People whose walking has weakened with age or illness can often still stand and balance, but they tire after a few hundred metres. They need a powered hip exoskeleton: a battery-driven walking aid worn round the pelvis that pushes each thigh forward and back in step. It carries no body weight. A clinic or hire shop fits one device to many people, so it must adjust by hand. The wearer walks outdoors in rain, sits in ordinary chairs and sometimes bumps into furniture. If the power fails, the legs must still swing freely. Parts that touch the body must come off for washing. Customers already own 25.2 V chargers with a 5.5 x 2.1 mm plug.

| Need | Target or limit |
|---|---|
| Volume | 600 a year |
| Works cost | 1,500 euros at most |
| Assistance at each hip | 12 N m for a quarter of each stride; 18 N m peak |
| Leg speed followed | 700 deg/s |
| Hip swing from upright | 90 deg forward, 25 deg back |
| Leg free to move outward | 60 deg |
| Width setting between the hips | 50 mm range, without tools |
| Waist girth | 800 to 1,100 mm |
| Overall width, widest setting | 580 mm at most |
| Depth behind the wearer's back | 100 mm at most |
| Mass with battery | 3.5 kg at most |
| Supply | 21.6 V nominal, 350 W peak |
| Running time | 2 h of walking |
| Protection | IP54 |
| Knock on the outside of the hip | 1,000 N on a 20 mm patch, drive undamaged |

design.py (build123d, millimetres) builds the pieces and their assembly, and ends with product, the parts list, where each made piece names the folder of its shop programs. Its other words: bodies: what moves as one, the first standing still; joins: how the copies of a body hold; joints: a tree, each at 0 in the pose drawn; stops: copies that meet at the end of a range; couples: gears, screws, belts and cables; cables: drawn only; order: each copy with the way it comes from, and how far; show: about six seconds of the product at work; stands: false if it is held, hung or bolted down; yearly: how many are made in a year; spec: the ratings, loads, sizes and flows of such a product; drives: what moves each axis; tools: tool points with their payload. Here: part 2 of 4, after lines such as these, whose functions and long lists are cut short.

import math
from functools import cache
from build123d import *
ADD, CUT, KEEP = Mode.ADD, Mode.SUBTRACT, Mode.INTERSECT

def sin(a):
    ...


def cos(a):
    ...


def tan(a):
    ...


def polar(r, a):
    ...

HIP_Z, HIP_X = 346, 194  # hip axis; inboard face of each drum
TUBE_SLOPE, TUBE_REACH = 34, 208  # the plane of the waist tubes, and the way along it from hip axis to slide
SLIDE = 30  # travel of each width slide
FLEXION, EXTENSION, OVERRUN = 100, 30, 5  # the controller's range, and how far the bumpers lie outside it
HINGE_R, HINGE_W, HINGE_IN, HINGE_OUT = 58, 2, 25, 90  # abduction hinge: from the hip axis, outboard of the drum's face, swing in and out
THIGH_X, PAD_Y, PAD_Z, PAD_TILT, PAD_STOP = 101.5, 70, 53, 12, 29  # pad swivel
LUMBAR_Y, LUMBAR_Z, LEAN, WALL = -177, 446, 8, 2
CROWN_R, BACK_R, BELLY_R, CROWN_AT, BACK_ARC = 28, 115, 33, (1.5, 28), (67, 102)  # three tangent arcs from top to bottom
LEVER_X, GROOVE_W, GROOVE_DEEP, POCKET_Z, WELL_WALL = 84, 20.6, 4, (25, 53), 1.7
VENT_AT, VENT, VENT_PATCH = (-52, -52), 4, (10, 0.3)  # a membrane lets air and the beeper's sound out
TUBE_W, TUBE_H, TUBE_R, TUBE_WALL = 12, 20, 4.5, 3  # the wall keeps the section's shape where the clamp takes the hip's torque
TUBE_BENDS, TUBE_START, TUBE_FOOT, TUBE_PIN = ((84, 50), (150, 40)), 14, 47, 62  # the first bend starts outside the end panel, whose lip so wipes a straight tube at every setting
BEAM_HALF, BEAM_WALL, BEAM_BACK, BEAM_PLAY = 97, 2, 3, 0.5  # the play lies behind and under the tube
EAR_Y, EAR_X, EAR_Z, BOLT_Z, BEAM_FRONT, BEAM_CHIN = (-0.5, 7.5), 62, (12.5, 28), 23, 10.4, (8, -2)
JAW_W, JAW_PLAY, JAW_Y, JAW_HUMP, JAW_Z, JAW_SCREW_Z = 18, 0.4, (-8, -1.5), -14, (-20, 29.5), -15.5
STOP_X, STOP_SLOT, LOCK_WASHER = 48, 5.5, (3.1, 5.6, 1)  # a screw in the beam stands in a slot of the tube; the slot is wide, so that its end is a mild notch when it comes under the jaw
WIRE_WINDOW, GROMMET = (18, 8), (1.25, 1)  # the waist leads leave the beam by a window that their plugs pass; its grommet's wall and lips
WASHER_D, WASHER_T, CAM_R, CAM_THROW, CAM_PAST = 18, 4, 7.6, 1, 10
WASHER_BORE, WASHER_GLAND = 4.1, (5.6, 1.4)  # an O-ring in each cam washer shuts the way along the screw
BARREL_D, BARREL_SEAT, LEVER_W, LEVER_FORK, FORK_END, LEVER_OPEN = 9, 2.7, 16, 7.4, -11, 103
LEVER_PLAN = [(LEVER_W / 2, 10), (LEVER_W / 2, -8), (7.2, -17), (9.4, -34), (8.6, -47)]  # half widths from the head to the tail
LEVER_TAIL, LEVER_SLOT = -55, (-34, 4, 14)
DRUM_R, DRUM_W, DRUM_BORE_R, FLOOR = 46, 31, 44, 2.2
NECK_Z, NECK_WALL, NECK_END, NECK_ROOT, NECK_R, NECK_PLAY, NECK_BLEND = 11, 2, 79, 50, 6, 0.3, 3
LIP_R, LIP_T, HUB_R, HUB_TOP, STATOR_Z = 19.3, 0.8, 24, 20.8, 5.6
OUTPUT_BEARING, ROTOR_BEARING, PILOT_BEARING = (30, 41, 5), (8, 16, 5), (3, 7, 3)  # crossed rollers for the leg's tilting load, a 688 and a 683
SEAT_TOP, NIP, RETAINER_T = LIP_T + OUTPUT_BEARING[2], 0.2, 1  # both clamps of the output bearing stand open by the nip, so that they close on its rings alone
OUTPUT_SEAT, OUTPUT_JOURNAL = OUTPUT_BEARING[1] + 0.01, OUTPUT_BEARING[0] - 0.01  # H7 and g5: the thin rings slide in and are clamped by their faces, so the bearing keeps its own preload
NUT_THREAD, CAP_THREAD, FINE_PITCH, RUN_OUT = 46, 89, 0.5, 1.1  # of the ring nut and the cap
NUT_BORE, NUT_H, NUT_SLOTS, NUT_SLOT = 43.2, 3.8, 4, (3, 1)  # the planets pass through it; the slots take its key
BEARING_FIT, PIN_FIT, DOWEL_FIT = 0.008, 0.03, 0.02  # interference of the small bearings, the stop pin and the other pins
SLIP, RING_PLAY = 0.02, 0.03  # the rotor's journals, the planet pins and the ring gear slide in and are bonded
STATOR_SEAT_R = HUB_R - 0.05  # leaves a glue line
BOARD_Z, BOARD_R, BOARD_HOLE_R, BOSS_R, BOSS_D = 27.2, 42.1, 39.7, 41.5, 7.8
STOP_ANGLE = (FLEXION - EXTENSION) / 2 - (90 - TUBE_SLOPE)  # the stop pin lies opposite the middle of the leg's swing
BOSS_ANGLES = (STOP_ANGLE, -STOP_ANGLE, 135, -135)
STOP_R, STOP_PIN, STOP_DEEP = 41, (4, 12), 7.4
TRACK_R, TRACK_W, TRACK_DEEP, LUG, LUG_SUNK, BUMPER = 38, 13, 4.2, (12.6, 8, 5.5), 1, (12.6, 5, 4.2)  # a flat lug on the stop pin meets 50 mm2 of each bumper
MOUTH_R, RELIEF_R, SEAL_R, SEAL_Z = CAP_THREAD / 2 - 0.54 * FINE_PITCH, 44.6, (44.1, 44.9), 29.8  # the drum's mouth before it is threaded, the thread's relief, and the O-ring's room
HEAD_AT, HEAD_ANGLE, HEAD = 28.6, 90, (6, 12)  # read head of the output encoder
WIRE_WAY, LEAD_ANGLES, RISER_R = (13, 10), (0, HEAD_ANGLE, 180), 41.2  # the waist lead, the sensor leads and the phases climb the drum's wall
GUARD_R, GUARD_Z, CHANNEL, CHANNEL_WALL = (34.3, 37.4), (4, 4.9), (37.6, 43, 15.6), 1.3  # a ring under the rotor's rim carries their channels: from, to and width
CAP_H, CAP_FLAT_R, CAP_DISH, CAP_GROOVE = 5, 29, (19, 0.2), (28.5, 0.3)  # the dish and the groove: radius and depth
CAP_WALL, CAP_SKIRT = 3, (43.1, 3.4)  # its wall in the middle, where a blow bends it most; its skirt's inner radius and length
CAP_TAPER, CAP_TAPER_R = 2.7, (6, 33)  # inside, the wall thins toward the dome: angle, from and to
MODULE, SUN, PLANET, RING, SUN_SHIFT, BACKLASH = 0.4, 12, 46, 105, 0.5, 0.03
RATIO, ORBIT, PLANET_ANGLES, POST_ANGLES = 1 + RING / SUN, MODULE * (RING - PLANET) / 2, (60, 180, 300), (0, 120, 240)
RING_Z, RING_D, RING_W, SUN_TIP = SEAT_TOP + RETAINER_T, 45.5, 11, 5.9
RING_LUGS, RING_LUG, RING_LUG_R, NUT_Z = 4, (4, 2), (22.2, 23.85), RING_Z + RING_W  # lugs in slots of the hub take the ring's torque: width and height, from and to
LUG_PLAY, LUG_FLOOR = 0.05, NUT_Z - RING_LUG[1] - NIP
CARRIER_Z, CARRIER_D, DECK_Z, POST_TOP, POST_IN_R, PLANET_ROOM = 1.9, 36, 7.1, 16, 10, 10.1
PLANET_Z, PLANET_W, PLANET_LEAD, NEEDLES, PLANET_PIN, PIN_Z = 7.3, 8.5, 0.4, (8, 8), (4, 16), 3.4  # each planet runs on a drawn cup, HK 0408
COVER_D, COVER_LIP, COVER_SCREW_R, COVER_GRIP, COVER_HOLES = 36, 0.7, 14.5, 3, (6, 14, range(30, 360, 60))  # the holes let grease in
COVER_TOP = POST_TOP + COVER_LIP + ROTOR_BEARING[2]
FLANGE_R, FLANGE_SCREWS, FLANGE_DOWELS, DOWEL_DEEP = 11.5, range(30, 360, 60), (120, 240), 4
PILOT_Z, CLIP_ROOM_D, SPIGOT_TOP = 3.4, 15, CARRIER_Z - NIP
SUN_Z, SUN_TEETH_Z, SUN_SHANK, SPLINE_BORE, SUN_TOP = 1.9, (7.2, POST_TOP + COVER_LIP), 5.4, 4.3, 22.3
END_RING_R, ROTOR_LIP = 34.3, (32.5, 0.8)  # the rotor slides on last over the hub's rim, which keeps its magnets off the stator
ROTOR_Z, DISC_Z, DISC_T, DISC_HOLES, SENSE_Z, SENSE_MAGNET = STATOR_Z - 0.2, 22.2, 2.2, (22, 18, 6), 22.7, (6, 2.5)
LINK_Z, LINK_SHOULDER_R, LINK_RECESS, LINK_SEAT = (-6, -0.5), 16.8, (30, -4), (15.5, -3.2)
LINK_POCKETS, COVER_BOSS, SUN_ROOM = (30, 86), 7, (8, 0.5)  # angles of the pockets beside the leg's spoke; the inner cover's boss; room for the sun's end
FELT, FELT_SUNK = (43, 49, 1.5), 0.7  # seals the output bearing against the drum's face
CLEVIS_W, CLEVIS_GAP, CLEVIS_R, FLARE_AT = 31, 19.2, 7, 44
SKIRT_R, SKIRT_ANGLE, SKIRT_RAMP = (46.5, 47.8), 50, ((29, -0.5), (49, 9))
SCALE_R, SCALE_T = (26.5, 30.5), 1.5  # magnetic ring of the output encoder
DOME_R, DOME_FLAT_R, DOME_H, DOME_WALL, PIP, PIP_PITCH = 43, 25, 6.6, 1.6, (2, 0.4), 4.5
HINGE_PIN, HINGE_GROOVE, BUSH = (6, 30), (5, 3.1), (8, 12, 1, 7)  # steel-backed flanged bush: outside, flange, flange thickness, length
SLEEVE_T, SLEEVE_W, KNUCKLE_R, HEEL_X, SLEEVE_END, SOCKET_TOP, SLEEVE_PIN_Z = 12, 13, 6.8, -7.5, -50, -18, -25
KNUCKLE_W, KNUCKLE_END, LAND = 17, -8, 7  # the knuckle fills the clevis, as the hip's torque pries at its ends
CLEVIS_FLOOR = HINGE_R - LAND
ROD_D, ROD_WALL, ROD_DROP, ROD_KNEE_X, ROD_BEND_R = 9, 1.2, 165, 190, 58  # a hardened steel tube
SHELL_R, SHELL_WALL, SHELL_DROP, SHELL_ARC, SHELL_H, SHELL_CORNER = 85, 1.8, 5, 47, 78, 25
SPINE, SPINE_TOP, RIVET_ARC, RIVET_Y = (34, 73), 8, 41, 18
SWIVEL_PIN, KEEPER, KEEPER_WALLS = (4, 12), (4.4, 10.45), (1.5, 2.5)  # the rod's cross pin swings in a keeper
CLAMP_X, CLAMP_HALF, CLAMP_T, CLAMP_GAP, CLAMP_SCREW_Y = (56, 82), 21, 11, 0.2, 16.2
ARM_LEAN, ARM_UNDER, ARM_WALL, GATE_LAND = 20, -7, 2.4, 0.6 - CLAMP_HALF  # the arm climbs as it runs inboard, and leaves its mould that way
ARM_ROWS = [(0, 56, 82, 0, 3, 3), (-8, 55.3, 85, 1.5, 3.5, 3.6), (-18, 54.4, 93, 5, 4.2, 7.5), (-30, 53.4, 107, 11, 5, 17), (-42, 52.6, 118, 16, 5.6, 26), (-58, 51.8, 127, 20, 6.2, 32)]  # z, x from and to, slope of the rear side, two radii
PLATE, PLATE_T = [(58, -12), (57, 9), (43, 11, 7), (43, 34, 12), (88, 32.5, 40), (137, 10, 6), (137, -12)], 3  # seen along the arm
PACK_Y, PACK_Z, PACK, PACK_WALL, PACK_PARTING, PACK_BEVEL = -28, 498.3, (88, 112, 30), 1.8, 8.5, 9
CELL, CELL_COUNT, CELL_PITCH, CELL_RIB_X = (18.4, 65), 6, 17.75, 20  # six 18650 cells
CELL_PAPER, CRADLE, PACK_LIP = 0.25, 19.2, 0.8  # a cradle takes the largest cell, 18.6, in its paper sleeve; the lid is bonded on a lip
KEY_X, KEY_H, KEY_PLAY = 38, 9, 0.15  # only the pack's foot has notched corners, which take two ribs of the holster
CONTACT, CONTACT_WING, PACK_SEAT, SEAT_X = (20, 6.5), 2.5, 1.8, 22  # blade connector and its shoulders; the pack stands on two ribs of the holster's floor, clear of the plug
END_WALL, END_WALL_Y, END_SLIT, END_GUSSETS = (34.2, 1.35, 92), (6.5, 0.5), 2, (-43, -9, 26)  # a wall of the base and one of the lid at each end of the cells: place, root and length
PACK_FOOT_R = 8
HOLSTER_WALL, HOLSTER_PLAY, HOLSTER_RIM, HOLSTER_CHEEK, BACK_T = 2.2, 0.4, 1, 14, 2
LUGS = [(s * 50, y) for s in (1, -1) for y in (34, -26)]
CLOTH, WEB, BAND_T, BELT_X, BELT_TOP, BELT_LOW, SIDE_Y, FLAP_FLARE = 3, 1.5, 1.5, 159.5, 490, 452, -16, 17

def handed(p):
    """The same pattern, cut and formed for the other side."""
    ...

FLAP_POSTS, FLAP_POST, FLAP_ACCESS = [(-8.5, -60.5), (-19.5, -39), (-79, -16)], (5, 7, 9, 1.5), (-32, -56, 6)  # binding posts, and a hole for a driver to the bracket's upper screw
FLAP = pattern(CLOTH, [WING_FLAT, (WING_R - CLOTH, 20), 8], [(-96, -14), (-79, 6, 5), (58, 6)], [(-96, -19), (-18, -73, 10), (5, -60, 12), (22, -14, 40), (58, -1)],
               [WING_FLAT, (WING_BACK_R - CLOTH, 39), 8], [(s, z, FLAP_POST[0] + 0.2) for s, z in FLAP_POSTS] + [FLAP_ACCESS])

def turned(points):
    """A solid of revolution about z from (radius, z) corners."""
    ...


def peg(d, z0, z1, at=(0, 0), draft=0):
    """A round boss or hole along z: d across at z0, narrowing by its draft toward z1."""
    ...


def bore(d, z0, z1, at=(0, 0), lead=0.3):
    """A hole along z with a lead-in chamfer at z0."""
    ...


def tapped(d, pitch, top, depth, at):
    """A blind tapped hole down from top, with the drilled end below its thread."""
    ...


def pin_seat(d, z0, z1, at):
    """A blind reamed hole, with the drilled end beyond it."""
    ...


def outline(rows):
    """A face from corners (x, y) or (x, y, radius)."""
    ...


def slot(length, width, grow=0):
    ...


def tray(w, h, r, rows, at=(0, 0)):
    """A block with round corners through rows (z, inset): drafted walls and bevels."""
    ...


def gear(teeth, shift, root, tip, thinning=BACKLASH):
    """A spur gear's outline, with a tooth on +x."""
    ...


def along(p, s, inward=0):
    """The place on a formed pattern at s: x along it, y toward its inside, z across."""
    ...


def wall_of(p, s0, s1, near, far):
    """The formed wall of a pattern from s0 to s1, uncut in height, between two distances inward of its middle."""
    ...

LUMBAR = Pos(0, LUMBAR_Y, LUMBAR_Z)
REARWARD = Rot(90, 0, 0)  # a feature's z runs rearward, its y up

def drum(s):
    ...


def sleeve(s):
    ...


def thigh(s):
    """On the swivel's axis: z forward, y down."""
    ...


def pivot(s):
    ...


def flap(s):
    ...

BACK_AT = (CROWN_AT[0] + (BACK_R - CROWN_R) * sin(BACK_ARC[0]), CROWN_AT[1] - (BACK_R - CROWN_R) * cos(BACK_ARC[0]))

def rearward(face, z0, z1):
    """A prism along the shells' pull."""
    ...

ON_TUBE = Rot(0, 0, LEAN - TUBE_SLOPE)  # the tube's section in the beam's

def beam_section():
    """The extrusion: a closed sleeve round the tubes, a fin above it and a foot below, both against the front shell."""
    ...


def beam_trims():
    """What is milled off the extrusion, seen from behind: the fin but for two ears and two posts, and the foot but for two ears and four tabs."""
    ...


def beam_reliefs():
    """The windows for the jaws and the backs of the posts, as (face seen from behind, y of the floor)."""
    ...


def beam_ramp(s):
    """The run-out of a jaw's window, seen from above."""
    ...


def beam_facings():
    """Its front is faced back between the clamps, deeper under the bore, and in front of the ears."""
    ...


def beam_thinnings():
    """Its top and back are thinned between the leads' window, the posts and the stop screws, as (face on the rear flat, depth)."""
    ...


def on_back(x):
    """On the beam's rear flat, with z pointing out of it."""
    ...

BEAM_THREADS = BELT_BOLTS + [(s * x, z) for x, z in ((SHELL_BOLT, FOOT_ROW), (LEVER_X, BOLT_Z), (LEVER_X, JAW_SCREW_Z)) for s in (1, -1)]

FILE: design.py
def make_cross_beam():
    """It stays a closed section between the clamps, where the two hips twist it against each other."""
    with BuildPart() as part:
        extrude(Plane.YZ * beam_section(), BEAM_HALF, both=True)
        add([rearward(trim, -20, 20) for trim in beam_trims()], mode=CUT)
        add([rearward(face, -floor, 20) for face, floor in beam_reliefs()], mode=CUT)
        extrude([beam_ramp(s) for s in (1, -1)], EAR_Z[1], both=True, mode=CUT)
        add([rearward(face, -20, -floor) for face, floor in beam_facings()], mode=CUT)
        for face, depth in beam_thinnings():
            extrude(on_back(0) * face, -depth, mode=CUT)
        extrude(on_back(0) * slot(*WIRE_WINDOW), -BEAM_BACK - 2, mode=CUT)
        add([on_back(s * STOP_X) * peg(3, 1, -BEAM_BACK - 2) for s in (1, -1)], mode=CUT)
        add([REARWARD * peg(4, 1, -20, at) for at in BEAM_THREADS], mode=CUT)
    return part.part


def jaw_side():
    """A cap like a handlebar stem's. Its cradle wraps the tube's rear flat and lower end, and so wedges it against the bore's front and top."""
    (back, front), (low, top) = JAW_Y, JAW_Z
    with BuildSketch() as sketch:
        add(outline([(back, top, 1), (back, 8, 6), (JAW_HUMP, -1, 6), (JAW_HUMP, -6.5, 3), (back, -11, 2.1), (back, low, 1), (front, low, 1), (front, 12, 10), (back + 4, top, 1)]))
        with Locations(ON_TUBE):
            RectangleRounded(TUBE_W, TUBE_H, TUBE_R, mode=CUT)
    return sketch.face()


def make_clamp_jaw():
    """The lower screw is its fulcrum, set so that it lies flat on the tube; the cam draws in its top."""
    with BuildPart() as part:
        extrude(Plane.YZ * jaw_side(), JAW_W / 2, both=True)
        add([REARWARD * peg(4.5, 0, 20, (0, z)) for z in (BOLT_Z, JAW_SCREW_Z)], mode=CUT)
    return part.part


TUBE_X = HIP_X + NECK_Z
TUBE_STRAIGHT = TUBE_X - TUBE_BENDS[0][0] * sin(TUBE_BENDS[0][1]) - TUBE_BENDS[1][0] * (1 - sin(TUBE_BENDS[0][1]))


def tube_path():
    with BuildLine() as path:
        last = Line((TUBE_START, TUBE_REACH), (TUBE_STRAIGHT, TUBE_REACH))
        for r, angle in TUBE_BENDS:
            last = JernArc(last @ 1, last % 1, r, -angle)
        Line(last @ 1, (TUBE_X, TUBE_FOOT))
    return path.wire()


def stop_slot():
    with BuildSketch() as sketch:
        with Locations((STOP_X - SLIDE / 2, 0)):
            SlotOverall(SLIDE + 3, STOP_SLOT)
    return sketch.face()


def make_waist_tube():
    with BuildPart() as part:
        with BuildSketch(Plane.YZ.offset(TUBE_START)):
            with Locations((TUBE_REACH, 0)):
                RectangleRounded(TUBE_W, TUBE_H, TUBE_R)
                RectangleRounded(TUBE_W - 2 * TUBE_WALL, TUBE_H - 2 * TUBE_WALL, TUBE_R - TUBE_WALL, mode=CUT)
        sweep(path=tube_path())
        add(rearward(stop_slot(), -TUBE_REACH - TUBE_W, -TUBE_REACH), mode=CUT)
        add(Plane.YZ.location * peg(3, TUBE_X - TUBE_W, TUBE_X + TUBE_W, (TUBE_PIN, 0)), mode=CUT)  # cross pin in the neck
    return part.part


CAM_AT = polar(CAM_THROW, CAM_PAST - LEAN)


def lever_side():
    """The lever from the side, about its pivot: an eccentric head, and an arm that lies in the shell's groove."""
    centre = Vector(BACK_AT) - Vector(*tuple((LUMBAR.inverse() * pivot(1)).position)[1:])
    on = lambda r, a: centre + Vector(-r * sin(a), r * cos(a))
    inner, outer = BACK_R - GROOVE_DEEP, BACK_R
    with BuildSketch() as sketch:
        with BuildLine():
            back = ThreePointArc(on(outer, 69), on(outer, 78), on(outer, 87))
            tail = TangentArc(back @ 1, on(outer + 2.6, 94.5), tangent=back % 1)
            under = ThreePointArc(on(inner, 72), on(inner, 80), on(inner, 87))
            flare = TangentArc(under @ 1, on(inner + 3.2, 95), tangent=under % 1)
            Line(tail @ 1, flare @ 1)
            brow = Vector(CAM_AT) + Vector(polar(CAM_R, 138))
            TangentArc(back @ 0, brow, tangent=-(back % 0))
            throat = Vector(CAM_AT) + Vector(polar(CAM_R, 250))
            Polyline(brow, CAM_AT, throat, under @ 0)
        make_face()
        with Locations(CAM_AT):
            Circle(CAM_R)
        for corner in (under @ 0, throat):
            fillet(sketch.vertices().sort_by_distance(corner)[0], 3.5)
    return sketch.face()


def lever_plan():
    with BuildSketch() as sketch:
        with BuildLine():
            head = Polyline((0, LEVER_PLAN[0][1]), *LEVER_PLAN[:2])
            side = Spline(*LEVER_PLAN[1:], tangents=((0, -1), (-0.15, -1)))
            TangentArc(side @ 1, (0, LEVER_TAIL), tangent=side % 1)
            mirror(about=Plane.YZ)
        make_face()
        z, half, reach = LEVER_SLOT
        with BuildSketch(mode=CUT):
            with BuildLine():
                for s in (1, -1):
                    ThreePointArc((0, z + reach - 1.6), (s * (half - 1.6), z), (0, z - reach + 1.6))
            make_face()
            offset(amount=1.6)
        with Locations((0, FORK_END + 15)):
            SlotOverall(30, LEVER_FORK, rotation=90, mode=CUT)
    return sketch.face()


def make_clamp_lever():
    with BuildPart() as part:
        extrude(Plane.YZ * lever_side(), LEVER_W, both=True)
        add(rearward(lever_plan(), -30, 30), mode=KEEP)
        add(Plane.YZ.location * peg(BARREL_D, -LEVER_W, LEVER_W), mode=CUT)
    return part.part


def make_lever_barrel():
    """The lever's pivot. The clamp screw's head sits in it, and is set through the lever's fork."""
    r, half = BARREL_D / 2 - 0.025, LEVER_W / 2
    with BuildPart() as part:
        add(turned([(0, -half), (r - 0.4, -half), (r, 0.4 - half), (r, half - 0.4), (r - 0.4, half), (0, half)]))
        add([REARWARD * peg(4.1, -half, half), REARWARD * peg(7.2, BARREL_SEAT, half)], mode=CUT)
    return part.part


def make_cam_washer():
    with BuildPart() as part:
        add(turned([(0, 0), (WASHER_D / 2, 0), (WASHER_D / 2, WASHER_T - 0.5), (WASHER_D / 2 - 0.5, WASHER_T), (0, WASHER_T)]))
        add([peg(WASHER_BORE, 0, WASHER_T), peg(WASHER_GLAND[0], 0, WASHER_GLAND[1])], mode=CUT)
    return part.part


# ---------------------------------------------------------------- Hip drive

NECK_HALF, NECK_T = TUBE_H / 2 + NECK_WALL, TUBE_W / 2 + NECK_WALL
ON_NECK = Pos(0, 0, NECK_Z) * Plane.YZ.location  # z runs along the neck


def drum_plan():
    """The drum with its neck, seen along the hip axis."""
    with BuildSketch() as sketch:
        Circle(DRUM_R)
        Rectangle(NECK_END, 2 * NECK_HALF, align=(Align.MIN, Align.CENTER))
        fillet(sketch.vertices().filter_by_position(Axis.X, 30, DRUM_R), 5.2)
    return sketch.face()


def motor_room():
    """The drum's bore, with four bosses for the driver board and the stop pin."""
    with BuildSketch() as sketch:
        Circle(DRUM_BORE_R)
        with Locations(*(polar(BOSS_R, a) for a in BOSS_ANGLES)):
            Circle(BOSS_D / 2, mode=CUT)
        fillet([v for v in sketch.vertices() if abs(v.Y) > 1 and abs(math.hypot(v.X, v.Y) - DRUM_BORE_R) < 0.01], 4.2)
    return sketch.face()


def neck_blends():
    """The neck's two faces run into the drum in a fillet."""
    with BuildPart() as part:
        with BuildSketch(Plane.XZ):
            with Locations((DRUM_R - 1, NECK_Z)):
                Rectangle(NECK_BLEND + 1, 2 * (NECK_T + NECK_BLEND), align=(Align.MIN, Align.CENTER))
            with Locations(*((DRUM_R + NECK_BLEND, NECK_Z + s * (NECK_T + NECK_BLEND)) for s in (1, -1))):
                Circle(NECK_BLEND, mode=CUT)
        revolve(axis=Axis.Z)
        extrude(drum_plan(), DRUM_W, dir=(0, 0, 1), mode=KEEP)
    return part.part


def make_hip_housing():
    seat, ledge, ring, nut, cap = OUTPUT_SEAT / 2, SEAT_TOP - NIP, RING_D / 2, NUT_THREAD / 2, CAP_THREAD / 2
    with BuildPart() as part:
        add(peg(2 * DRUM_R, 0, DRUM_W))
        extrude(Pos(0, 0, NECK_Z) * drum_plan(), NECK_T, both=True)
        add(neck_blends())
        add(ON_NECK * (tray(40, 30, 1, [(NECK_ROOT, 0), (NECK_END + 1, 0)]) - tray(2 * NECK_HALF, 2 * NECK_T, NECK_R, [(0, 0), (90, 0)])), mode=CUT)
        extrude(Pos(0, 0, FLOOR) * motor_room(), DRUM_W, dir=(0, 0, 1), mode=CUT)
        add(turned([(0, FLOOR), (HUB_R + 1, FLOOR), (HUB_R + 1, STATOR_Z), (STATOR_SEAT_R, STATOR_Z), (STATOR_SEAT_R, HUB_TOP - 0.3), (STATOR_SEAT_R - 0.3, HUB_TOP), (0, HUB_TOP)]))
        add(turned([(0, 0), (LIP_R, 0), (LIP_R, LIP_T), (seat, LIP_T), (seat, ledge - 0.3), (seat + 0.3, ledge), (ring, ledge), (ring, NUT_Z - RUN_OUT), (nut, NUT_Z - RUN_OUT), (nut, HUB_TOP), (0, HUB_TOP)]), mode=CUT)
        with PolarLocations(0, RING_LUGS):
            add(block(LIP_R, HUB_R + 1, -(RING_LUG[0] + LUG_PLAY) / 2, (RING_LUG[0] + LUG_PLAY) / 2, LUG_FLOOR, HUB_TOP), mode=CUT)
        add(turned([(0, BOARD_Z), (RELIEF_R, BOARD_Z), (RELIEF_R, BOARD_Z + RUN_OUT), (cap, BOARD_Z + RUN_OUT), (cap, SEAL_Z), (SEAL_R[1], SEAL_Z), (SEAL_R[1], DRUM_W - 0.3), (SEAL_R[1] + 0.3, DRUM_W),
                    (0, DRUM_W)]), mode=CUT)
        add([tapped(2, 0.4, BOARD_Z, 5.2, polar(BOARD_HOLE_R, a)) for a in BOSS_ANGLES], mode=CUT)
        for s in (1, -1):  # seats for the stop lug and its pin; one is used on each side
            add(Rot(0, 0, s * STOP_ANGLE) * tray(LUG[0] + 0.1, LUG[1] + 0.1, 2.1, [(0, 0), (LUG_SUNK, 0)], (TRACK_R, 0)), mode=CUT)
            add(bore(STOP_PIN[0] - PIN_FIT, LUG_SUNK, STOP_DEEP + 1, polar(STOP_R, s * STOP_ANGLE)), mode=CUT)
        add(Rot(0, 0, HEAD_ANGLE) * tray(HEAD[0] + 0.1, HEAD[1] + 0.1, 2.1, [(0, 0), (FLOOR, 0)], (HEAD_AT, 0)), mode=CUT)
        add(ON_NECK * tray(TUBE_H + NECK_PLAY, TUBE_W + NECK_PLAY, TUBE_R, [(TUBE_FOOT, 0), (NECK_END - 0.5, 0), (NECK_END, -0.5)]), mode=CUT)
        add(ON_NECK * tray(*WIRE_WAY, 4.2, [(DRUM_BORE_R - 2, 0), (TUBE_FOOT, 0)]), mode=CUT)
        add(peg(3 - DOWEL_FIT, 0, DRUM_W, (TUBE_PIN, 0)), mode=CUT)
    return part.part


def make_stop_lug():
    with BuildPart() as part:
        with BuildSketch():
            RectangleRounded(*LUG[:2], 2.2)
        extrude(amount=LUG[2])
        add(bore(STOP_PIN[0] - PIN_FIT, LUG[2], 0, (STOP_R - TRACK_R, 0)), mode=CUT)
    return part.part


def make_bearing_retainer():
    return ring(2 * LIP_R, RING_D - 0.3, RETAINER_T)


def make_ring_nut():
    """Drawn to 8 N m, it presses ring gear, retainer and the bearing's outer ring on to the drum's lip with 1000 N."""
    with BuildPart() as part:
        add(ring(NUT_BORE, NUT_THREAD, NUT_H, 0.3))
        with PolarLocations(0, NUT_SLOTS):
            add(block(0, NUT_THREAD, -NUT_SLOT[0] / 2, NUT_SLOT[0] / 2, NUT_H - NUT_SLOT[1], NUT_H), mode=CUT)
    return part.part


def make_lead_guard():
    """Shuts the leads into three channels on the drum's wall, away from the rotor. It stands on their ribs, under the driver board."""
    near, far, width = CHANNEL
    taper = (BOARD_Z - GUARD_Z[0]) * tan(0.5)
    with BuildPart() as part:
        for (z0, inset0), (z1, inset1) in (((GUARD_Z[0], 0), (BOARD_Z, taper)), ((GUARD_Z[0], 0), (FLOOR, 0.03))):
            for z, inset in ((z0, inset0), (z1, inset1)):
                x0, x1, x2, y0, y1 = near + inset, near + CHANNEL_WALL - inset, far - inset, width / 2 - CHANNEL_WALL + inset, width / 2 - inset
                add(Pos(0, 0, z) * outline([(x0, -y1), (x2, -y1), (x2, -y0), (x1, -y0), (x1, y0), (x2, y0), (x2, y1), (x0, y1)]))
            loft()
        add(block(near - 1, far, CHANNEL_WALL - width / 2, width / 2 - CHANNEL_WALL, 0, GUARD_Z[0]), mode=CUT)
        add(block(GUARD_R[0], near + 0.5, -width / 2, width / 2, *GUARD_Z))
    channel = part.part
    with BuildPart() as part:
        add(Pos(0, 0, GUARD_Z[0]) * ring(2 * GUARD_R[0], 2 * GUARD_R[1], GUARD_Z[1] - GUARD_Z[0]))
        add([Rot(0, 0, angle) * channel for angle in LEAD_ANGLES])
    return part.part


CAP_RIM, CAP_CROWN_R = 0.9, (55, 52)  # the height of its edge, and the radii of its dome outside and inside
CAP_OUTSIDE = [(CAP_FLAT_R, CAP_H), (DRUM_R, CAP_RIM, CAP_CROWN_R[0]), (DRUM_R, 0)]
CAP_INSIDE = [(CAP_SKIRT[0], -CAP_SKIRT[1]), (CAP_SKIRT[0], CAP_RIM), (CAP_TAPER_R[1], CAP_H - CAP_WALL + (CAP_TAPER_R[1] - CAP_TAPER_R[0]) * tan(CAP_TAPER), CAP_CROWN_R[1]),
              (CAP_TAPER_R[0], CAP_H - CAP_WALL)]


def cap_profile():
    (dish, sunk), (groove, deep), thread, low = CAP_DISH, CAP_GROOVE, CAP_THREAD / 2, -CAP_SKIRT[1]
    with BuildSketch(Plane.XZ) as sketch:
        with BuildLine():
            face = Polyline(CAP_INSIDE[2][:2], CAP_INSIDE[3], (0, CAP_H - CAP_WALL), (0, CAP_H - sunk), (dish, CAP_H - sunk), (dish + sunk, CAP_H), (groove - deep, CAP_H), (groove, CAP_H - deep), (groove + deep, CAP_H), CAP_OUTSIDE[0])
            rim = Polyline((DRUM_R, CAP_RIM), (DRUM_R, 0), (SEAL_R[0], 0), (SEAL_R[0], SEAL_Z - DRUM_W), (thread, SEAL_Z - DRUM_W), (thread, low + 0.3), (thread - 0.3, low), *CAP_INSIDE[:2])
            RadiusArc(face @ 1, rim @ 0, CAP_CROWN_R[0])
            RadiusArc(face @ 0, rim @ 1, CAP_CROWN_R[1])
        make_face()
    return sketch.sketch


def make_hip_cap():
    """It is screwed into the drum with a rubber pad, over an O-ring, like a watch's back, and sheds the motor's heat. It takes knocks on the hip to the drum's rim, clear of the driver."""
    with BuildPart() as part:
        revolve(cap_profile(), Axis.Z)
    return part.part


def ring_gaps():
    return gear(RING, 0, MODULE * (RING / 2 - 1), MODULE * (RING / 2 + 1.25), -BACKLASH)


def ring_crown():
    """The ring gear's upper end, which stands above the planets."""
    with BuildSketch() as sketch:
        with PolarLocations(0, RING_LUGS):
            Rectangle(RING_D, RING_LUG[0], align=(Align.MIN, Align.CENTER))
        Circle(RING_LUG_R[1], mode=KEEP)
        Circle(RING_LUG_R[0])
        fillet([v for v in sketch.vertices() if abs(v.Y) > 1 and abs(math.hypot(v.X, v.Y) - RING_LUG_R[0]) < 0.01], 0.8)
    return sketch.face()


def make_ring_gear():
    r, neck = (RING_D - RING_PLAY) / 2, RING_W - RING_LUG[1]
    with BuildPart() as part:
        add(turned([(0, 0), (r - 0.3, 0), (r, 0.6), (r, neck), (0, neck)]))
        extrude(Pos(0, 0, neck) * ring_crown(), RING_LUG[1], dir=(0, 0, 1))
        extrude(ring_gaps(), RING_W, dir=(0, 0, 1), mode=CUT)
    return part.part


def planet_blank():
    """The teeth's ends are chamfered, to slide into the ring."""
    r = MODULE * (PLANET / 2 + 1)
    return [(0, PLANET_W), (r - PLANET_LEAD, PLANET_W), (r, PLANET_W - PLANET_LEAD), (r, PLANET_LEAD), (r - PLANET_LEAD, 0), (0, 0)]


def make_planet():
    with BuildPart() as part:
        extrude(gear(PLANET, 0, MODULE * (PLANET / 2 - 1.25), MODULE * (PLANET / 2 + 1) + 0.02), PLANET_W, dir=(0, 0, 1))
        add(turned(planet_blank()), mode=KEEP)
        add(bore(NEEDLES[0] - BEARING_FIT, PLANET_W, 0), mode=CUT)  # N6, which gives the drawn cup its size
    return part.part


CLIP_Z, CLIP = PILOT_Z - 0.6, (2.3, 6.3, 0.6)  # DIN 6799

def sun_blank(stock=0):
    """The sun before it is hobbed: pilot journal with its clip groove, pinion, and the shank that is pressed into the rotor hub."""
    pilot, shank = (PILOT_BEARING[0] - SLIP) / 2 + stock, SUN_SHANK / 2 + 0.015
    return [(0, SUN_Z), (pilot - 0.3, SUN_Z), (pilot, SUN_Z + 0.3), (pilot, CLIP_Z - 0.05), (CLIP[0] / 2, CLIP_Z - 0.05), (CLIP[0] / 2, PILOT_Z), (pilot, PILOT_Z), (pilot, SUN_TEETH_Z[0]),
            (SUN_TIP / 2 - 0.3, SUN_TEETH_Z[0]), (SUN_TIP / 2, SUN_TEETH_Z[0] + 0.3), (SUN_TIP / 2, SUN_TEETH_Z[1]), (shank, SUN_TEETH_Z[1]), (shank, SUN_TOP - 0.3), (shank - 0.3, SUN_TOP), (0, SUN_TOP)]


def make_sun():
    """The teeth run on through the shank, as a spline in the rotor hub."""
    with BuildPart() as part:
        extrude(gear(SUN, SUN_SHIFT, MODULE * (SUN / 2 - 1.25 + SUN_SHIFT), SUN_TIP / 2 + 0.05), SUN_TOP, dir=(0, 0, 1))
        add(turned(sun_blank()), mode=KEEP)
    return part.part


def carrier_blank():
    journal, r, seat = OUTPUT_JOURNAL / 2, CARRIER_D / 2, (PILOT_BEARING[1] - BEARING_FIT) / 2
    return [(CLIP_ROOM_D / 2, CARRIER_Z), (journal - 0.4, CARRIER_Z), (journal, CARRIER_Z + 0.4), (journal, SEAT_TOP), (LINK_SHOULDER_R, SEAT_TOP), (r, SEAT_TOP + 0.3), (r, POST_TOP), (2.9, POST_TOP),
            (2.9, PILOT_Z + PILOT_BEARING[2]), (seat, PILOT_Z + PILOT_BEARING[2]), (seat, PILOT_Z + 0.3), (seat + 0.3, PILOT_Z), (CLIP_ROOM_D / 2, PILOT_Z)]


def planet_room():
    with BuildSketch() as sketch:
        Circle(POST_IN_R)
        with Locations(*(polar(ORBIT, a) for a in PLANET_ANGLES)):
            Circle(PLANET_ROOM)
    return sketch.face()


def make_carrier():
    """No pin is pressed into it under its journal: the planet pins are bonded, and the link's dowels slide in."""
    with BuildPart() as part:
        add(turned(carrier_blank()))
        extrude(Pos(0, 0, DECK_Z) * planet_room(), POST_TOP, dir=(0, 0, 1), mode=CUT)
        add([pin_seat(PLANET_PIN[0] + SLIP, DECK_Z, PIN_Z - 0.1, polar(ORBIT, a)) for a in PLANET_ANGLES], mode=CUT)
        add([tapped(2.5, 0.45, POST_TOP, 5.8, polar(COVER_SCREW_R, a)) for a in POST_ANGLES], mode=CUT)
        add([peg(3, 0, DECK_Z, polar(FLANGE_R, a)) for a in FLANGE_SCREWS], mode=CUT)
        add([pin_seat(3 + SLIP / 2, CARRIER_Z, CARRIER_Z + DOWEL_DEEP + 0.1, polar(FLANGE_R, a)) for a in FLANGE_DOWELS], mode=CUT)
    return part.part


def cover_blank():
    r, seat = COVER_D / 2, (ROTOR_BEARING[1] - BEARING_FIT) / 2
    return [(seat - 1, POST_TOP), (r, POST_TOP), (r, COVER_TOP - 0.4), (r - 0.4, COVER_TOP), (seat + 0.3, COVER_TOP), (seat, COVER_TOP - 0.3), (seat, POST_TOP + COVER_LIP), (seat - 1, POST_TOP + COVER_LIP)]


def make_carrier_cover():
    with BuildPart() as part:
        add(turned(cover_blank()))
        add([pin_seat(PLANET_PIN[0] + PIN_FIT, POST_TOP, PIN_Z + PLANET_PIN[1] + 0.1, polar(ORBIT, a)) for a in PLANET_ANGLES], mode=CUT)
        for a in POST_ANGLES:
            add([peg(2.9, POST_TOP, COVER_TOP, polar(COVER_SCREW_R, a)), peg(5, POST_TOP + COVER_GRIP, COVER_TOP, polar(COVER_SCREW_R, a))], mode=CUT)
        add([peg(COVER_HOLES[0], POST_TOP, COVER_TOP, polar(COVER_HOLES[1], a)) for a in COVER_HOLES[2]], mode=CUT)
    return part.part


def rotor_hub_blank():
    journal, low, top, rim = (ROTOR_BEARING[0] - SLIP) / 2, SUN_TEETH_Z[1], DISC_Z + DISC_T, END_RING_R - 0.025
    return [(SPLINE_BORE / 2 + 0.3, low), (journal - 0.3, low), (journal, low + 0.3), (journal, COVER_TOP), (journal + 1.2, COVER_TOP), (journal + 1.2, DISC_Z), (rim, DISC_Z), (rim, top - 0.5), (rim - 0.5, top),
            (SENSE_MAGNET[0] / 2 + 0.025, top), (SENSE_MAGNET[0] / 2 + 0.025, SENSE_Z), (SPLINE_BORE / 2, SENSE_Z), (SPLINE_BORE / 2, low + 0.3)]


def hub_spline():
    """The sun's teeth drive on their flanks, and centre with a press on their tips."""
    with BuildSketch() as sketch:
        add(gear(SUN, SUN_SHIFT, SPLINE_BORE / 2 - 0.05, SUN_SHANK / 2 + 0.1, BACKLASH / 2))
        Circle(SUN_SHANK / 2, mode=KEEP)
    return sketch.face()


def make_rotor_hub():
    with BuildPart() as part:
        add(turned(rotor_hub_blank()))
        extrude(hub_spline(), DRUM_W, dir=(0, 0, 1), mode=CUT)
        with PolarLocations(DISC_HOLES[0], DISC_HOLES[2]):
            add(peg(DISC_HOLES[1], DISC_Z, DISC_Z + DISC_T), mode=CUT)
    return part.part


def link_plan():
    """The output disc, flaring into the skirt and the clevis."""
    end, gap = HINGE_R + CLEVIS_R, CLEVIS_GAP / 2
    root = (SKIRT_R[1] - CLEVIS_W / 2 * sin(FLARE_AT)) / cos(FLARE_AT)
    with BuildSketch() as sketch:
        with BuildLine():
            Polyline(polar(SKIRT_R[1], FLARE_AT), (root, CLEVIS_W / 2), (end, CLEVIS_W / 2), (end, -CLEVIS_W / 2), (root, -CLEVIS_W / 2), polar(SKIRT_R[1], -FLARE_AT))
            for s in (1, -1):
                ThreePointArc(*(polar(SKIRT_R[1], s * a) for a in (FLARE_AT, FLARE_AT + 2, SKIRT_ANGLE)))
                TangentArc(polar(DRUM_R, s * 90), polar(SKIRT_R[1], s * SKIRT_ANGLE), tangent=(1, 0))
            ThreePointArc((0, DRUM_R), (-DRUM_R, 0), (0, -DRUM_R))
        make_face()
        fillet(sketch.vertices().filter_by_position(Axis.X, root - 0.1, root + 0.1), 8)
        with Locations((CLEVIS_FLOOR, 0)):
            Rectangle(30, 2 * gap, align=(Align.MIN, Align.CENTER), mode=CUT)
        with Locations((CLEVIS_FLOOR, gap - 2.1), (CLEVIS_FLOOR, 2.1 - gap)):
            Circle(2.1, mode=CUT)  # corner reliefs
    return sketch.face()


def link_side():
    """The skirt's ramp and the ears' round ends, seen along the hinge pin."""
    top = HINGE_W + CLEVIS_R
    with BuildSketch() as sketch:
        with BuildLine():
            Polyline((HINGE_R, HINGE_W - CLEVIS_R), (HINGE_R - 8, HINGE_W - CLEVIS_R), (HINGE_R - 8, LINK_Z[0]), (-60, LINK_Z[0]), (-60, LINK_Z[1]), *SKIRT_RAMP, (HINGE_R, top))
            ThreePointArc((HINGE_R, top), (HINGE_R + CLEVIS_R - 0.1, HINGE_W), (HINGE_R, HINGE_W - CLEVIS_R))
        make_face()
    return sketch.face()


BUMPERS = [Rot(0, 0, 180 + s * ((FLEXION + EXTENSION) / 2 + OVERRUN)) * Pos(TRACK_R, s * (LUG[1] + BUMPER[1]) / 2) for s in (1, -1)]


def link_pockets():
    """The stop lug's track with a seat for a bumper at each end, and a pocket on each side of the leg's spoke."""
    def band(a, b):
        with BuildSketch() as sketch:
            Circle(TRACK_R + TRACK_W / 2)
            Circle(TRACK_R - TRACK_W / 2, mode=CUT)
            add(outline([(0, 0), *(polar(90, a + (b - a) * k / 4) for k in range(5))]), mode=KEEP)
            fillet(sketch.vertices(), 2.1)
        return sketch.face()
    half = (FLEXION + EXTENSION) / 2 + OVERRUN + 8
    with BuildSketch() as sketch:
        add([band(180 - half, 180 + half), band(*LINK_POCKETS), band(-LINK_POCKETS[1], -LINK_POCKETS[0])])
        with Locations(*BUMPERS):
            RectangleRounded(BUMPER[0] + 0.1, BUMPER[1] + 0.1, 2.1)
    return sketch.faces()


def make_output_link():
    """Its six screws, at 0.6 N m, clamp the bearing's inner ring between its shoulder and the carrier's."""
    pilot = (OUTPUT_BEARING[0] - SLIP) / 2
    with BuildPart() as part:
        extrude(Pos(0, 0, LINK_Z[0]) * link_plan(), 20, dir=(0, 0, 1))
        add(rearward(link_side(), -60, 60), mode=KEEP)
        add(peg(2 * SKIRT_R[0], LINK_Z[1], 20), mode=CUT)
        add(turned([(0, LINK_Z[1]), (LINK_SHOULDER_R, LINK_Z[1]), (LINK_SHOULDER_R, LIP_T), (pilot, LIP_T), (pilot, SPIGOT_TOP - 0.3), (pilot - 0.3, SPIGOT_TOP), (0, SPIGOT_TOP)]))
        add(peg(2 * SCALE_R[1] + 0.1, LINK_Z[1] - SCALE_T, LINK_Z[1]) - peg(2 * SCALE_R[0] - 0.1, -10, 0), mode=CUT)
        add(peg(FELT[1] + 0.2, LINK_Z[1] - FELT_SUNK, LINK_Z[1]) - peg(FELT[0] - 0.2, -10, 0), mode=CUT)
        extrude([Pos(0, 0, LINK_Z[1]) * face for face in link_pockets()], TRACK_DEEP, dir=(0, 0, -1), mode=CUT)
        add(turned([(COVER_BOSS / 2, -20), (LINK_RECESS[0], -20), LINK_RECESS, (LINK_SEAT[0], LINK_RECESS[1]), LINK_SEAT, (COVER_BOSS / 2, LINK_SEAT[1])]), mode=CUT)
        add([peg(SUN_ROOM[0], SPIGOT_TOP - SUN_ROOM[1], SPIGOT_TOP), peg(3, LINK_Z[0], LINK_Z[0] + 5.2), peg(2.5, LINK_Z[0], LINK_Z[0] + 6.2)], mode=CUT)
        add([peg(3.4, -10, 10, polar(FLANGE_R, a)) for a in FLANGE_SCREWS] + [bore(3 - DOWEL_FIT, SPIGOT_TOP, -10, polar(FLANGE_R, a)) for a in FLANGE_DOWELS], mode=CUT)
        add(REARWARD * peg(BUSH[0], -CLEVIS_W, CLEVIS_W, (HINGE_R, HINGE_W)), mode=CUT)
    return part.part


def dome_profile():
    """A dome with a well for its screw, whose foot fits over the link's boss."""
    well, roof = COVER_BOSS / 2 + 0.1, DOME_H - DOME_WALL
    with BuildSketch(Plane.XZ) as sketch:
        with BuildLine():
            Polyline((DOME_FLAT_R, roof), (well + 1.5, roof), (well + 1.3, -1.2), (well, -1.2), (well, 0), (1.7, 0), (1.7, DOME_WALL), (well - 0.3, DOME_WALL), (well - 0.1, DOME_H), (DOME_FLAT_R, DOME_H))
            TangentArc((DOME_FLAT_R, DOME_H), (DOME_R - 0.1, 0.9), tangent=(1, -0.05))
            Polyline((DOME_R - 0.1, 0.9), (DOME_R, 0), (DOME_R - 1.9, 0))
            TangentArc((DOME_FLAT_R, roof), (DOME_R - 1.9, 0), tangent=(1, -0.05))
        make_face()
    return sketch.sketch


def make_inner_cover():
    """Keeps clothes off the flange screws."""
    rows = [PIP_PITCH * k for k in range(-5, 6)]
    with BuildPart() as part:
        revolve(dome_profile(), Axis.Z)
        add([peg(PIP[0], DOME_H, DOME_H + PIP[1], (x, y), 30) for x in rows for y in rows if PIP_PITCH < math.hypot(x, y) < DOME_FLAT_R - PIP[0] / 2])
    return part.part


def make_output_seal():
    return ring(*FELT)


# ---------------------------------------------------------------- Belt brackets


CLAMP_SCREWS = [(sum(CLAMP_X) / 2, s * CLAMP_SCREW_Y) for s in (1, -1)]
SPLIT_Z = NECK_Z - CLAMP_GAP


def saddles(flare=0):
    """The ways for the drum's neck and for the tube behind it; a flare opens their lower side."""
    ways = []
    for w, t, r, to in ((2 * NECK_HALF + 0.3, 2 * NECK_T, NECK_R, NECK_END + 0.2), (TUBE_H + 0.6, TUBE_W + 0.6, TUBE_R, 90)):
        ways.append(ON_NECK * tray(w, t, r, [(0, 0), (to, 0)]))
        if flare:
            y, z = r - w / 2 - r * cos(flare), r - t / 2 - r * sin(flare)
            ways.append(ON_NECK * Solid.extrude(outline([(y, z), (0, z), (0, z + 9), (y - 9 * tan(flare), z + 9)]), (0, 0, to)))
    return ways


def cheek_pockets(z0, z1, lean=0, sides=((-CLAMP_SCREW_Y - 0.1, 4.2), (CLAMP_SCREW_Y + 0.1, 4.2))):
    """The block's cheeks are cored out from its split, on both sides of each screw."""
    mouths = [(sum(CLAMP_X) / 2 + s * 6.9, y, w) for s in (1, -1) for y, w in sides]
    pockets = []
    for x, y, w in mouths:
        with BuildPart() as pocket:
            for z, taper in ((z0, 0), (z1, 0.3)):
                with BuildSketch(Plane((x, y + (z0 - z) * tan(lean), z))):
                    RectangleRounded(8.2 - taper, w - taper, 1)
            loft()
        pockets.append(pocket.part)
    return pockets


def cap_cores():
    top = NECK_Z + CLAMP_T
    return saddles() + cheek_pockets(NECK_Z, top - 2.2) + [peg(2.4, NECK_Z, top - 1.8, at, 0.5) for at in CLAMP_SCREWS]


def make_bracket_cap():
    """The outer half of the block round the drum's neck."""
    with BuildPart() as part:
        add(tray(CLAMP_X[1] - CLAMP_X[0], 2 * CLAMP_HALF, 3, [(NECK_Z + CLAMP_GAP, 0), (NECK_Z + CLAMP_T, 0.2)], (sum(CLAMP_X) / 2, 0)))
        fillet(part.faces().sort_by(Axis.Z)[-1].edges(), 1.5)
        add(cap_cores(), mode=CUT)
    return part.part


def flap_post(s, k):
    """On the bracket's plate, with z pointing away from it."""
    along_it, z = FLAP_POSTS[k]
    return flap(s) * along(FLAP if s > 0 else handed(FLAP), s * along_it, -CLOTH / 2 - PLATE_T) * Pos(0, 0, z) * REARWARD


def arm_top(z):
    return CLAMP_HALF - 0.5 + (SPLIT_Z - z) * tan(ARM_LEAN + 0.8)


def arm_under(z):
    return ARM_UNDER - z * tan(ARM_LEAN + 0.6)


def arm(wall=0):
    """The arm, or with a wall its hollow, which opens toward the flap."""
    with BuildPart() as part:
        for z, x0, x1, slope, front, rear in ARM_ROWS:
            low = ARM_UNDER + wall + 0.8 - z * tan(ARM_LEAN - 0.6) if wall else arm_under(z)
            x0, x1, high = x0 + wall, x1 - wall * (1 + slope / 15), arm_top(z) - wall
            add(Pos(0, 0, z) * outline([(x0, low), (x1, low), (x1 - slope, high, rear - wall), (x0, high, front - wall)]))
        loft()
    return part.part


def screw_slot(x, y, z):
    """Half of a screw's hole: a pin from each side of the mould, and the two meet half-way."""
    shift = SPLIT_Z / 2 * tan(ARM_LEAN)
    with BuildPart() as part:
        for level, way, grow in ((z, 1, 0.15), (SPLIT_Z / 2, -1, 0)):
            with BuildSketch(Plane((x, y + way * math.copysign(shift / 2, SPLIT_Z / 2 - z), level))):
                SlotOverall(3.3 + shift + grow, 3.3 + grow, rotation=90)
        loft()
    return part.part


def flap_side(near, far):
    return drum(-1).inverse() * flap(-1) * wall_of(handed(FLAP), -110, 220, near, far)


@cache
def bracket_moulding():
    """The inner half of the block, and a hollow arm that spreads into a plate on the left hip flap."""
    with BuildPart() as part:
        extrude(outline(PLATE), 90, dir=(0, sin(ARM_LEAN), -cos(ARM_LEAN)))
        add(flap_side(-CLOTH / 2 - PLATE_T, 0), mode=KEEP)
        split(bisect_by=Plane((0, ARM_UNDER, 0), z_dir=(0, 1, tan(ARM_LEAN + 0.6))))
        add(arm())
        add([flap_side(-CLOTH / 2, 60), arm(ARM_WALL)], mode=CUT)
        for z, inset in ((0, 0), (SPLIT_Z, 0.15)):
            x0, x1 = CLAMP_X[0] + inset, CLAMP_X[1] - inset
            add(Pos(0, 0, z) * outline([(x0, -CLAMP_HALF, 3), (x1, -CLAMP_HALF, 3), (x1, arm_top(z), 3), (x0, arm_top(z), 3)]))
        loft()
        add(saddles(ARM_LEAN + 1) + cheek_pockets(NECK_Z, ARM_WALL, ARM_LEAN, ((-17.2, 4), (15.8, 5.4))), mode=CUT)
        add([screw_slot(*at, z) for at in CLAMP_SCREWS for z in (0, SPLIT_Z)], mode=CUT)
        split(bisect_by=Plane((0, GATE_LAND, 0), z_dir=(0, cos(ARM_LEAN + 1), sin(ARM_LEAN + 1))))
    return part.part


def post_holes():
    return [drum(-1).inverse() * flap_post(-1, k) for k in range(len(FLAP_POSTS))]


@cache
def make_belt_bracket_left():
    with BuildPart() as part:
        add(bracket_moulding())
        add([place * peg(FLAP_POST[0] + 0.1, 0.5, -PLATE_T - 1) for place in post_holes()], mode=CUT)
    return part.part


def make_belt_bracket_right():
    with BuildPart() as part:
        add(mirror(make_belt_bracket_left(), Plane.XZ, mode=Mode.PRIVATE))
    return part.part


# ---------------------------------------------------------------- Legs


def sleeve_plan():
    """Seen along the hinge pin, with +x outboard: a round knuckle, a heel on its inboard side and a land on the other."""
    half = SLEEVE_T / 2
    on_heel = lambda x: (x, (LAND + x * sin(HINGE_IN)) / cos(HINGE_IN))
    with BuildSketch() as sketch:
        with BuildLine():
            knuckle = ThreePointArc(*(polar(KNUCKLE_R, a) for a in (8, 60, 112)))
            Polyline(knuckle @ 1, on_heel(HEEL_X + 3), on_heel(HEEL_X), (HEEL_X, -2.5), (-half, -10), (-half, SLEEVE_END), (half, SLEEVE_END), (half, -13), (LAND, -7.5), (LAND, -1), knuckle @ 0)
        make_face()
        fillet(sketch.vertices().group_by(Axis.Y)[0], 1)
    return sketch.face()


KNUCKLE_STEP = (KNUCKLE_W - SLEEVE_W) / 2


def make_rod_sleeve():
    """Swung in, its heel lies flat on the clevis floor; swung out, its land does."""
    with BuildPart() as part:
        add(rearward(sleeve_plan(), -KNUCKLE_W / 2, KNUCKLE_W / 2))
        with BuildSketch(Plane.YZ):
            with Locations(*((t * (SLEEVE_W / 2 + 5), KNUCKLE_END - 30) for t in (1, -1))):
                RectangleRounded(10, 60, KNUCKLE_STEP)
        extrude(amount=SLEEVE_T, both=True, mode=CUT)
        add([REARWARD * bore(HINGE_PIN[0] - DOWEL_FIT, t * KNUCKLE_W / 2, 0) for t in (1, -1)], mode=CUT)
        add(Plane.YZ.location * peg(3, 0, HEEL_X), mode=CUT)  # M3 for the set screw in the hinge pin's groove
        add(REARWARD * peg(3 - DOWEL_FIT, -SLEEVE_W, SLEEVE_W, (0, SLEEVE_PIN_Z)), mode=CUT)
        add(bore(ROD_D + 0.05, SLEEVE_END, SOCKET_TOP + 0.7), mode=CUT)
    return part.part


def make_hinge_pin():
    """Pressed into the knuckle, so that it cannot fret, and locked by the set screw in its groove."""
    r, half, neck, land = HINGE_PIN[0] / 2, HINGE_PIN[1] / 2, HINGE_GROOVE[0] / 2, HINGE_GROOVE[1] / 2
    side = [(neck, land), (r, land), (r, half - 0.6), (r - 0.6, half), (0, half)]
    return turned([(x, -z) for x, z in side[::-1]] + side)


def rod_corners(s):
    """The rod's line about the hinge: down the side of the thigh, forward and in, then across its front."""
    points = [(sleeve(s) * Pos(0, 0, z)).position for z in (SOCKET_TOP, -ROD_DROP)] + [Vector(s * x, PAD_Y, PAD_Z) for x in (ROD_KNEE_X, THIGH_X - SPINE[0] / 2)]
    return [p - sleeve(s).position for p in points]


ROD_HOLES = (3, SWIVEL_PIN[0])


def rod_pins(s):
    """The cross pins in the sleeve and in the thigh shell, with z along each."""
    home = Pos(-sleeve(s).position)
    return [home * sleeve(s) * Pos(0, 0, SLEEVE_PIN_Z) * REARWARD, home * thigh(s)]


@cache
def make_thigh_rod_right():
    start, second = rod_corners(1)[:2]
    with BuildPart() as part:
        with BuildLine() as path:
            FilletPolyline(*rod_corners(1), radius=ROD_BEND_R)
        with BuildSketch(Plane(start, z_dir=second - start)):
            Circle(ROD_D / 2)
            Circle(ROD_D / 2 - ROD_WALL, mode=CUT)
        sweep(path=path.wire())
        chamfer([face.outer_wire().edge() for face in part.faces().filter_by(GeomType.PLANE)], 0.5)
        add([place * peg(d, -ROD_D, ROD_D) for d, place in zip(ROD_HOLES, rod_pins(1))], mode=CUT)
    return part.part


def make_thigh_rod_left():
    with BuildPart() as part:
        add(mirror(make_thigh_rod_right(), Plane.YZ, mode=Mode.PRIVATE))
    return part.part


def round_thigh(inset):
    return Pos(0, 0, -SHELL_DROP - SHELL_R) * REARWARD * peg(2 * (SHELL_R - inset), -90, 90)


def on_shell(angle, inset=0):
    """On the thigh shell's outside, with z pointing away from it."""
    return Pos(0, 0, -SHELL_DROP - SHELL_R) * Rot(0, angle, 0) * Pos(0, 0, SHELL_R - inset)


STRAP_RIVETS = [on_shell(s * RIVET_ARC) * Pos(0, t * RIVET_Y, 0) for s in (1, -1) for t in (1, -1)]


def spine(inset):
    with BuildPart() as part:
        add(tray(*SPINE, 14, [(-14, inset - 0.3), (SPINE_TOP - inset, inset + 0.5)]))
        fillet(part.faces().sort_by(Axis.Z)[-1].edges(), 4 - inset)
    return part.part


@cache
def thigh_shell_moulding():
    mouth, roof = -SHELL_DROP - SHELL_WALL, SPINE_TOP - SHELL_WALL
    with BuildPart() as part:
        add(tray(2 * SHELL_R * sin(SHELL_ARC), SHELL_H, SHELL_CORNER, [(-50, -0.2), (0, 0.28)]) & round_thigh(0))
        add(spine(0))
        add([round_thigh(SHELL_WALL), spine(SHELL_WALL)], mode=CUT)
        add(tray(*(size + 2 * wall for size, wall in zip(KEEPER, KEEPER_WALLS)), 1.8, [(mouth, 0.1), (roof, -0.05)]))
        add(tray(*KEEPER, 0.5, [(mouth, 0), (roof, 0.13)]), mode=CUT)
    return part.part


def make_thigh_shell():
    with BuildPart() as part:
        add(thigh_shell_moulding())
        add(Plane.YZ.location * peg(ROD_D + 0.15, -SPINE[0], SPINE[0]), mode=CUT)
        add([place * peg(3.1, 1, -5) for place in STRAP_RIVETS], mode=CUT)
    return part.part


# ---------------------------------------------------------------- Battery and holster


def round_foot(y, z, r):
    """All that lies inside a round edge between a foot at y and a front at z."""
    return Solid.extrude(Plane.YZ.offset(-80) * outline([(y - 1.2, -9), (99, -9), (99, z + 0.1), (y - 0.1, z + 0.1, r)]), (160, 0, 0))


def pack_body(inset, z0, z1):
    """The pack's outer body, less an inset: widest at its parting, with long bevels on the outboard corners and a round foot."""
    w, h, t = PACK
    rows = [(z, inset + abs(z - PACK_PARTING) * tan(1)) for z in (inset, PACK_PARTING, t - inset)]
    apex = w / 2 + t - PACK_BEVEL - inset * math.sqrt(2)
    keys = [(z, -inset - abs(z - PACK_PARTING) * tan(1)) for z in (-1, PACK_PARTING, t + 1)]
    with BuildPart() as part:
        add(tray(w, h, 4, rows))
        add(rearward(outline([(-apex - 9, -9), (apex + 9, -9), (0, apex)]), -h, h), mode=KEEP)
        add(round_foot(inset - h / 2, t - inset, PACK_FOOT_R - inset), mode=KEEP)
        add([tray(20, 20, 1, keys, (s * (KEY_X + 10), KEY_H - h / 2 - 10)) for s in (1, -1)], mode=CUT)
        add(tray(2 * w, 2 * h, 1, [(z0, 0), (z1, 0)]), mode=KEEP)
    return part.part


CELLS = [(CELL_PITCH * (k - (CELL_COUNT - 1) / 2), PACK[2] / 2 + (-1) ** k * (PACK[2] / 2 - PACK_WALL - CRADLE / 2 - 0.02)) for k in range(CELL_COUNT)]


def cell_ribs(wall_z, crest_z, short=0):
    """Two ribs with a cradle for each cell."""
    ribs = [tray(1.3, PACK[1] - 2 * PACK_WALL + 0.6 - short, 0.3, [(wall_z, 0), (crest_z, 0.1)], (s * CELL_RIB_X, short / 2)) for s in (1, -1)]
    return [solid for rib in ribs for solid in (rib - [Plane.YZ.location * peg(CRADLE, -40, 40, at) for at in CELLS]).solids()]


def end_walls(wall_z, crest_z, y):
    """They stop the cells at both ends, and part their strips from the protection board."""
    x, t, length = END_WALL
    return [tray(t, length, 0.3, [(wall_z, 0), (crest_z, 0.11)], (s * (x + t / 2), y)) for s in (1, -1)]


def contact_notch():
    return tray(CONTACT[0] + 0.2, 8, 0.5, [(PACK_WALL, 0), (PACK_PARTING + PACK_LIP, -0.18)], (0, -PACK[1] / 2))


def pack_rim(inset, height, lean):
    """A slice on the parting, inside the pack's outline, whose wall leans in by so much."""
    rim = lambda shrink: pack_body(inset + shrink, 0, PACK_PARTING).faces().sort_by(Axis.Z)[-1].outer_wire()
    return Solid.make_loft([rim(0), Pos(0, 0, height) * rim(lean)], ruled=True)


def make_battery_base():
    with BuildPart() as part:
        add(pack_body(0, 0, PACK_PARTING))
        add(pack_rim(PACK_WALL / 2 + 0.05, PACK_LIP, 0.03))
        add([pack_body(PACK_WALL, 0, PACK_PARTING), pack_rim(PACK_WALL, PACK_LIP, -0.03), contact_notch()], mode=CUT)
        add(cell_ribs(PACK_WALL - 0.5, PACK_PARTING, 14))
        add(end_walls(PACK_WALL - 0.5, (PACK[2] - END_SLIT) / 2, END_WALL_Y[0]))
        add(tray(CONTACT[0] + 2 * CONTACT_WING, 1.35, 0.3, [(PACK_WALL - 0.5, 0), (PACK_PARTING, 0.07)], (0, CONTACT[1] + 0.7 - PACK[1] / 2)))  # backs the socket
    return part.part


def pack_vent():
    """Under the strap. Its membrane bursts before the case does."""
    return peg(VENT, PACK[2], PACK[2] - PACK_WALL, (0, CELLS[-1][0]), 1)


def make_battery_lid():
    with BuildPart() as part:
        add(pack_body(0, PACK_PARTING, PACK[2]))
        add(pack_body(PACK_WALL, PACK_PARTING, PACK[2]), mode=CUT)
        add(cell_ribs(PACK[2] - PACK_WALL + 0.5, CELLS[0][1]))
        roof, crest = PACK[2] - PACK_WALL + 0.5, (PACK[2] + END_SLIT) / 2
        gussets = [tray(9, 1.3, 0.3, [(roof, 0), (crest + 0.5, 0.11)], (s * (END_WALL[0] + 5), y)) for s in (1, -1) for y in END_GUSSETS]
        add([rib & pack_body(PACK_WALL / 2, PACK_PARTING, PACK[2]) for rib in end_walls(roof, crest, END_WALL_Y[1]) + gussets])
        add([pack_rim(PACK_WALL / 2, PACK_LIP + 0.1, 0.03), pack_vent()], mode=CUT)
    return part.part


HOLSTER_TOP, HOLSTER_FLOOR = PACK[2] + HOLSTER_PLAY, -PACK[1] / 2 - PACK_SEAT


def holster_body(grow):
    """The pocket for the pack, grown by a wall; it stands tall and is trimmed to its rim."""
    w, low, top = PACK[0] / 2 + HOLSTER_PLAY + grow, HOLSTER_FLOOR - grow, HOLSTER_TOP + grow
    knee, corner = PACK[2] - PACK_BEVEL + 2 * HOLSTER_PLAY + grow * 0.4, 1 + grow * 1.4
    with BuildPart() as part:
        for z, half in ((0, w + knee * tan(1)), (knee, w), (top, w - top + knee)):
            floor = low - (top - z) * tan(0.6)
            add(Pos(0, 0, z) * outline([(-half, floor, corner), (half, floor, corner), (half, 90), (-half, 90)]))
        loft(ruled=True)
        add(round_foot(low - 0.1, top, PACK_FOOT_R + grow), mode=KEEP)
    return part.part


def holster_rim():
    """All that lies below the rim: the front is cut low, the cheeks rise to the pack's top."""
    rim = outline([(-80, -1), (PACK[1] / 2, -1), (PACK[1] / 2 - 0.6, HOLSTER_CHEEK, 12), (HOLSTER_RIM + 1, HOLSTER_CHEEK + 1, 8), (HOLSTER_RIM, 40), (-80, 40)])
    return Solid.extrude(Plane.YZ.offset(-80) * rim, (160, 0, 0))


def plug_notch():
    return tray(CONTACT[0] + 0.2, 8, 0.5, [(0, -0.15), (PACK_PARTING + 0.3, 0)], (0, HOLSTER_FLOOR - 3))


def holster_pilots():
    return [peg(2.4, 0, 9, at) for at in LUGS]


def key_rib(s):
    """It centres the pack's foot before the blades enter, and holds an upturned pack off them."""
    floor, x = -PACK[1] / 2, KEY_X + KEY_PLAY
    with BuildPart() as part:
        for z in (3, HOLSTER_TOP):
            grow = (z - PACK_PARTING) * tan(0.5)
            rows = [(x - grow, HOLSTER_FLOOR - 1.2), (x + 1.8 + grow, HOLSTER_FLOOR - 1.2), (x + 1.8 + grow, floor + KEY_H - 1 + grow), (x + 0.9 - grow, floor + KEY_H - 1 + grow), (x - grow, floor + KEY_H - 3.5 + grow)]
            add(Pos(0, 0, z) * outline([(s * u, v) for u, v in rows]))
        loft()
    return part.part & holster_body(HOLSTER_WALL / 2)


def seat_rib(s):
    """Its crest has the slope of the lid's foot, which stands on it."""
    with BuildPart() as part:
        for z in (3, HOLSTER_TOP + 1):
            half, crest = 0.7 + z * tan(0.5), (z - PACK_PARTING - 0.2) * tan(1) - PACK[1] / 2
            add(Pos(s * SEAT_X, 0, z) * outline([(-half, HOLSTER_FLOOR - 1.2), (half, HOLSTER_FLOOR - 1.2), (half, crest), (-half, crest)]))
        loft()
    return part.part & holster_body(HOLSTER_WALL / 2)
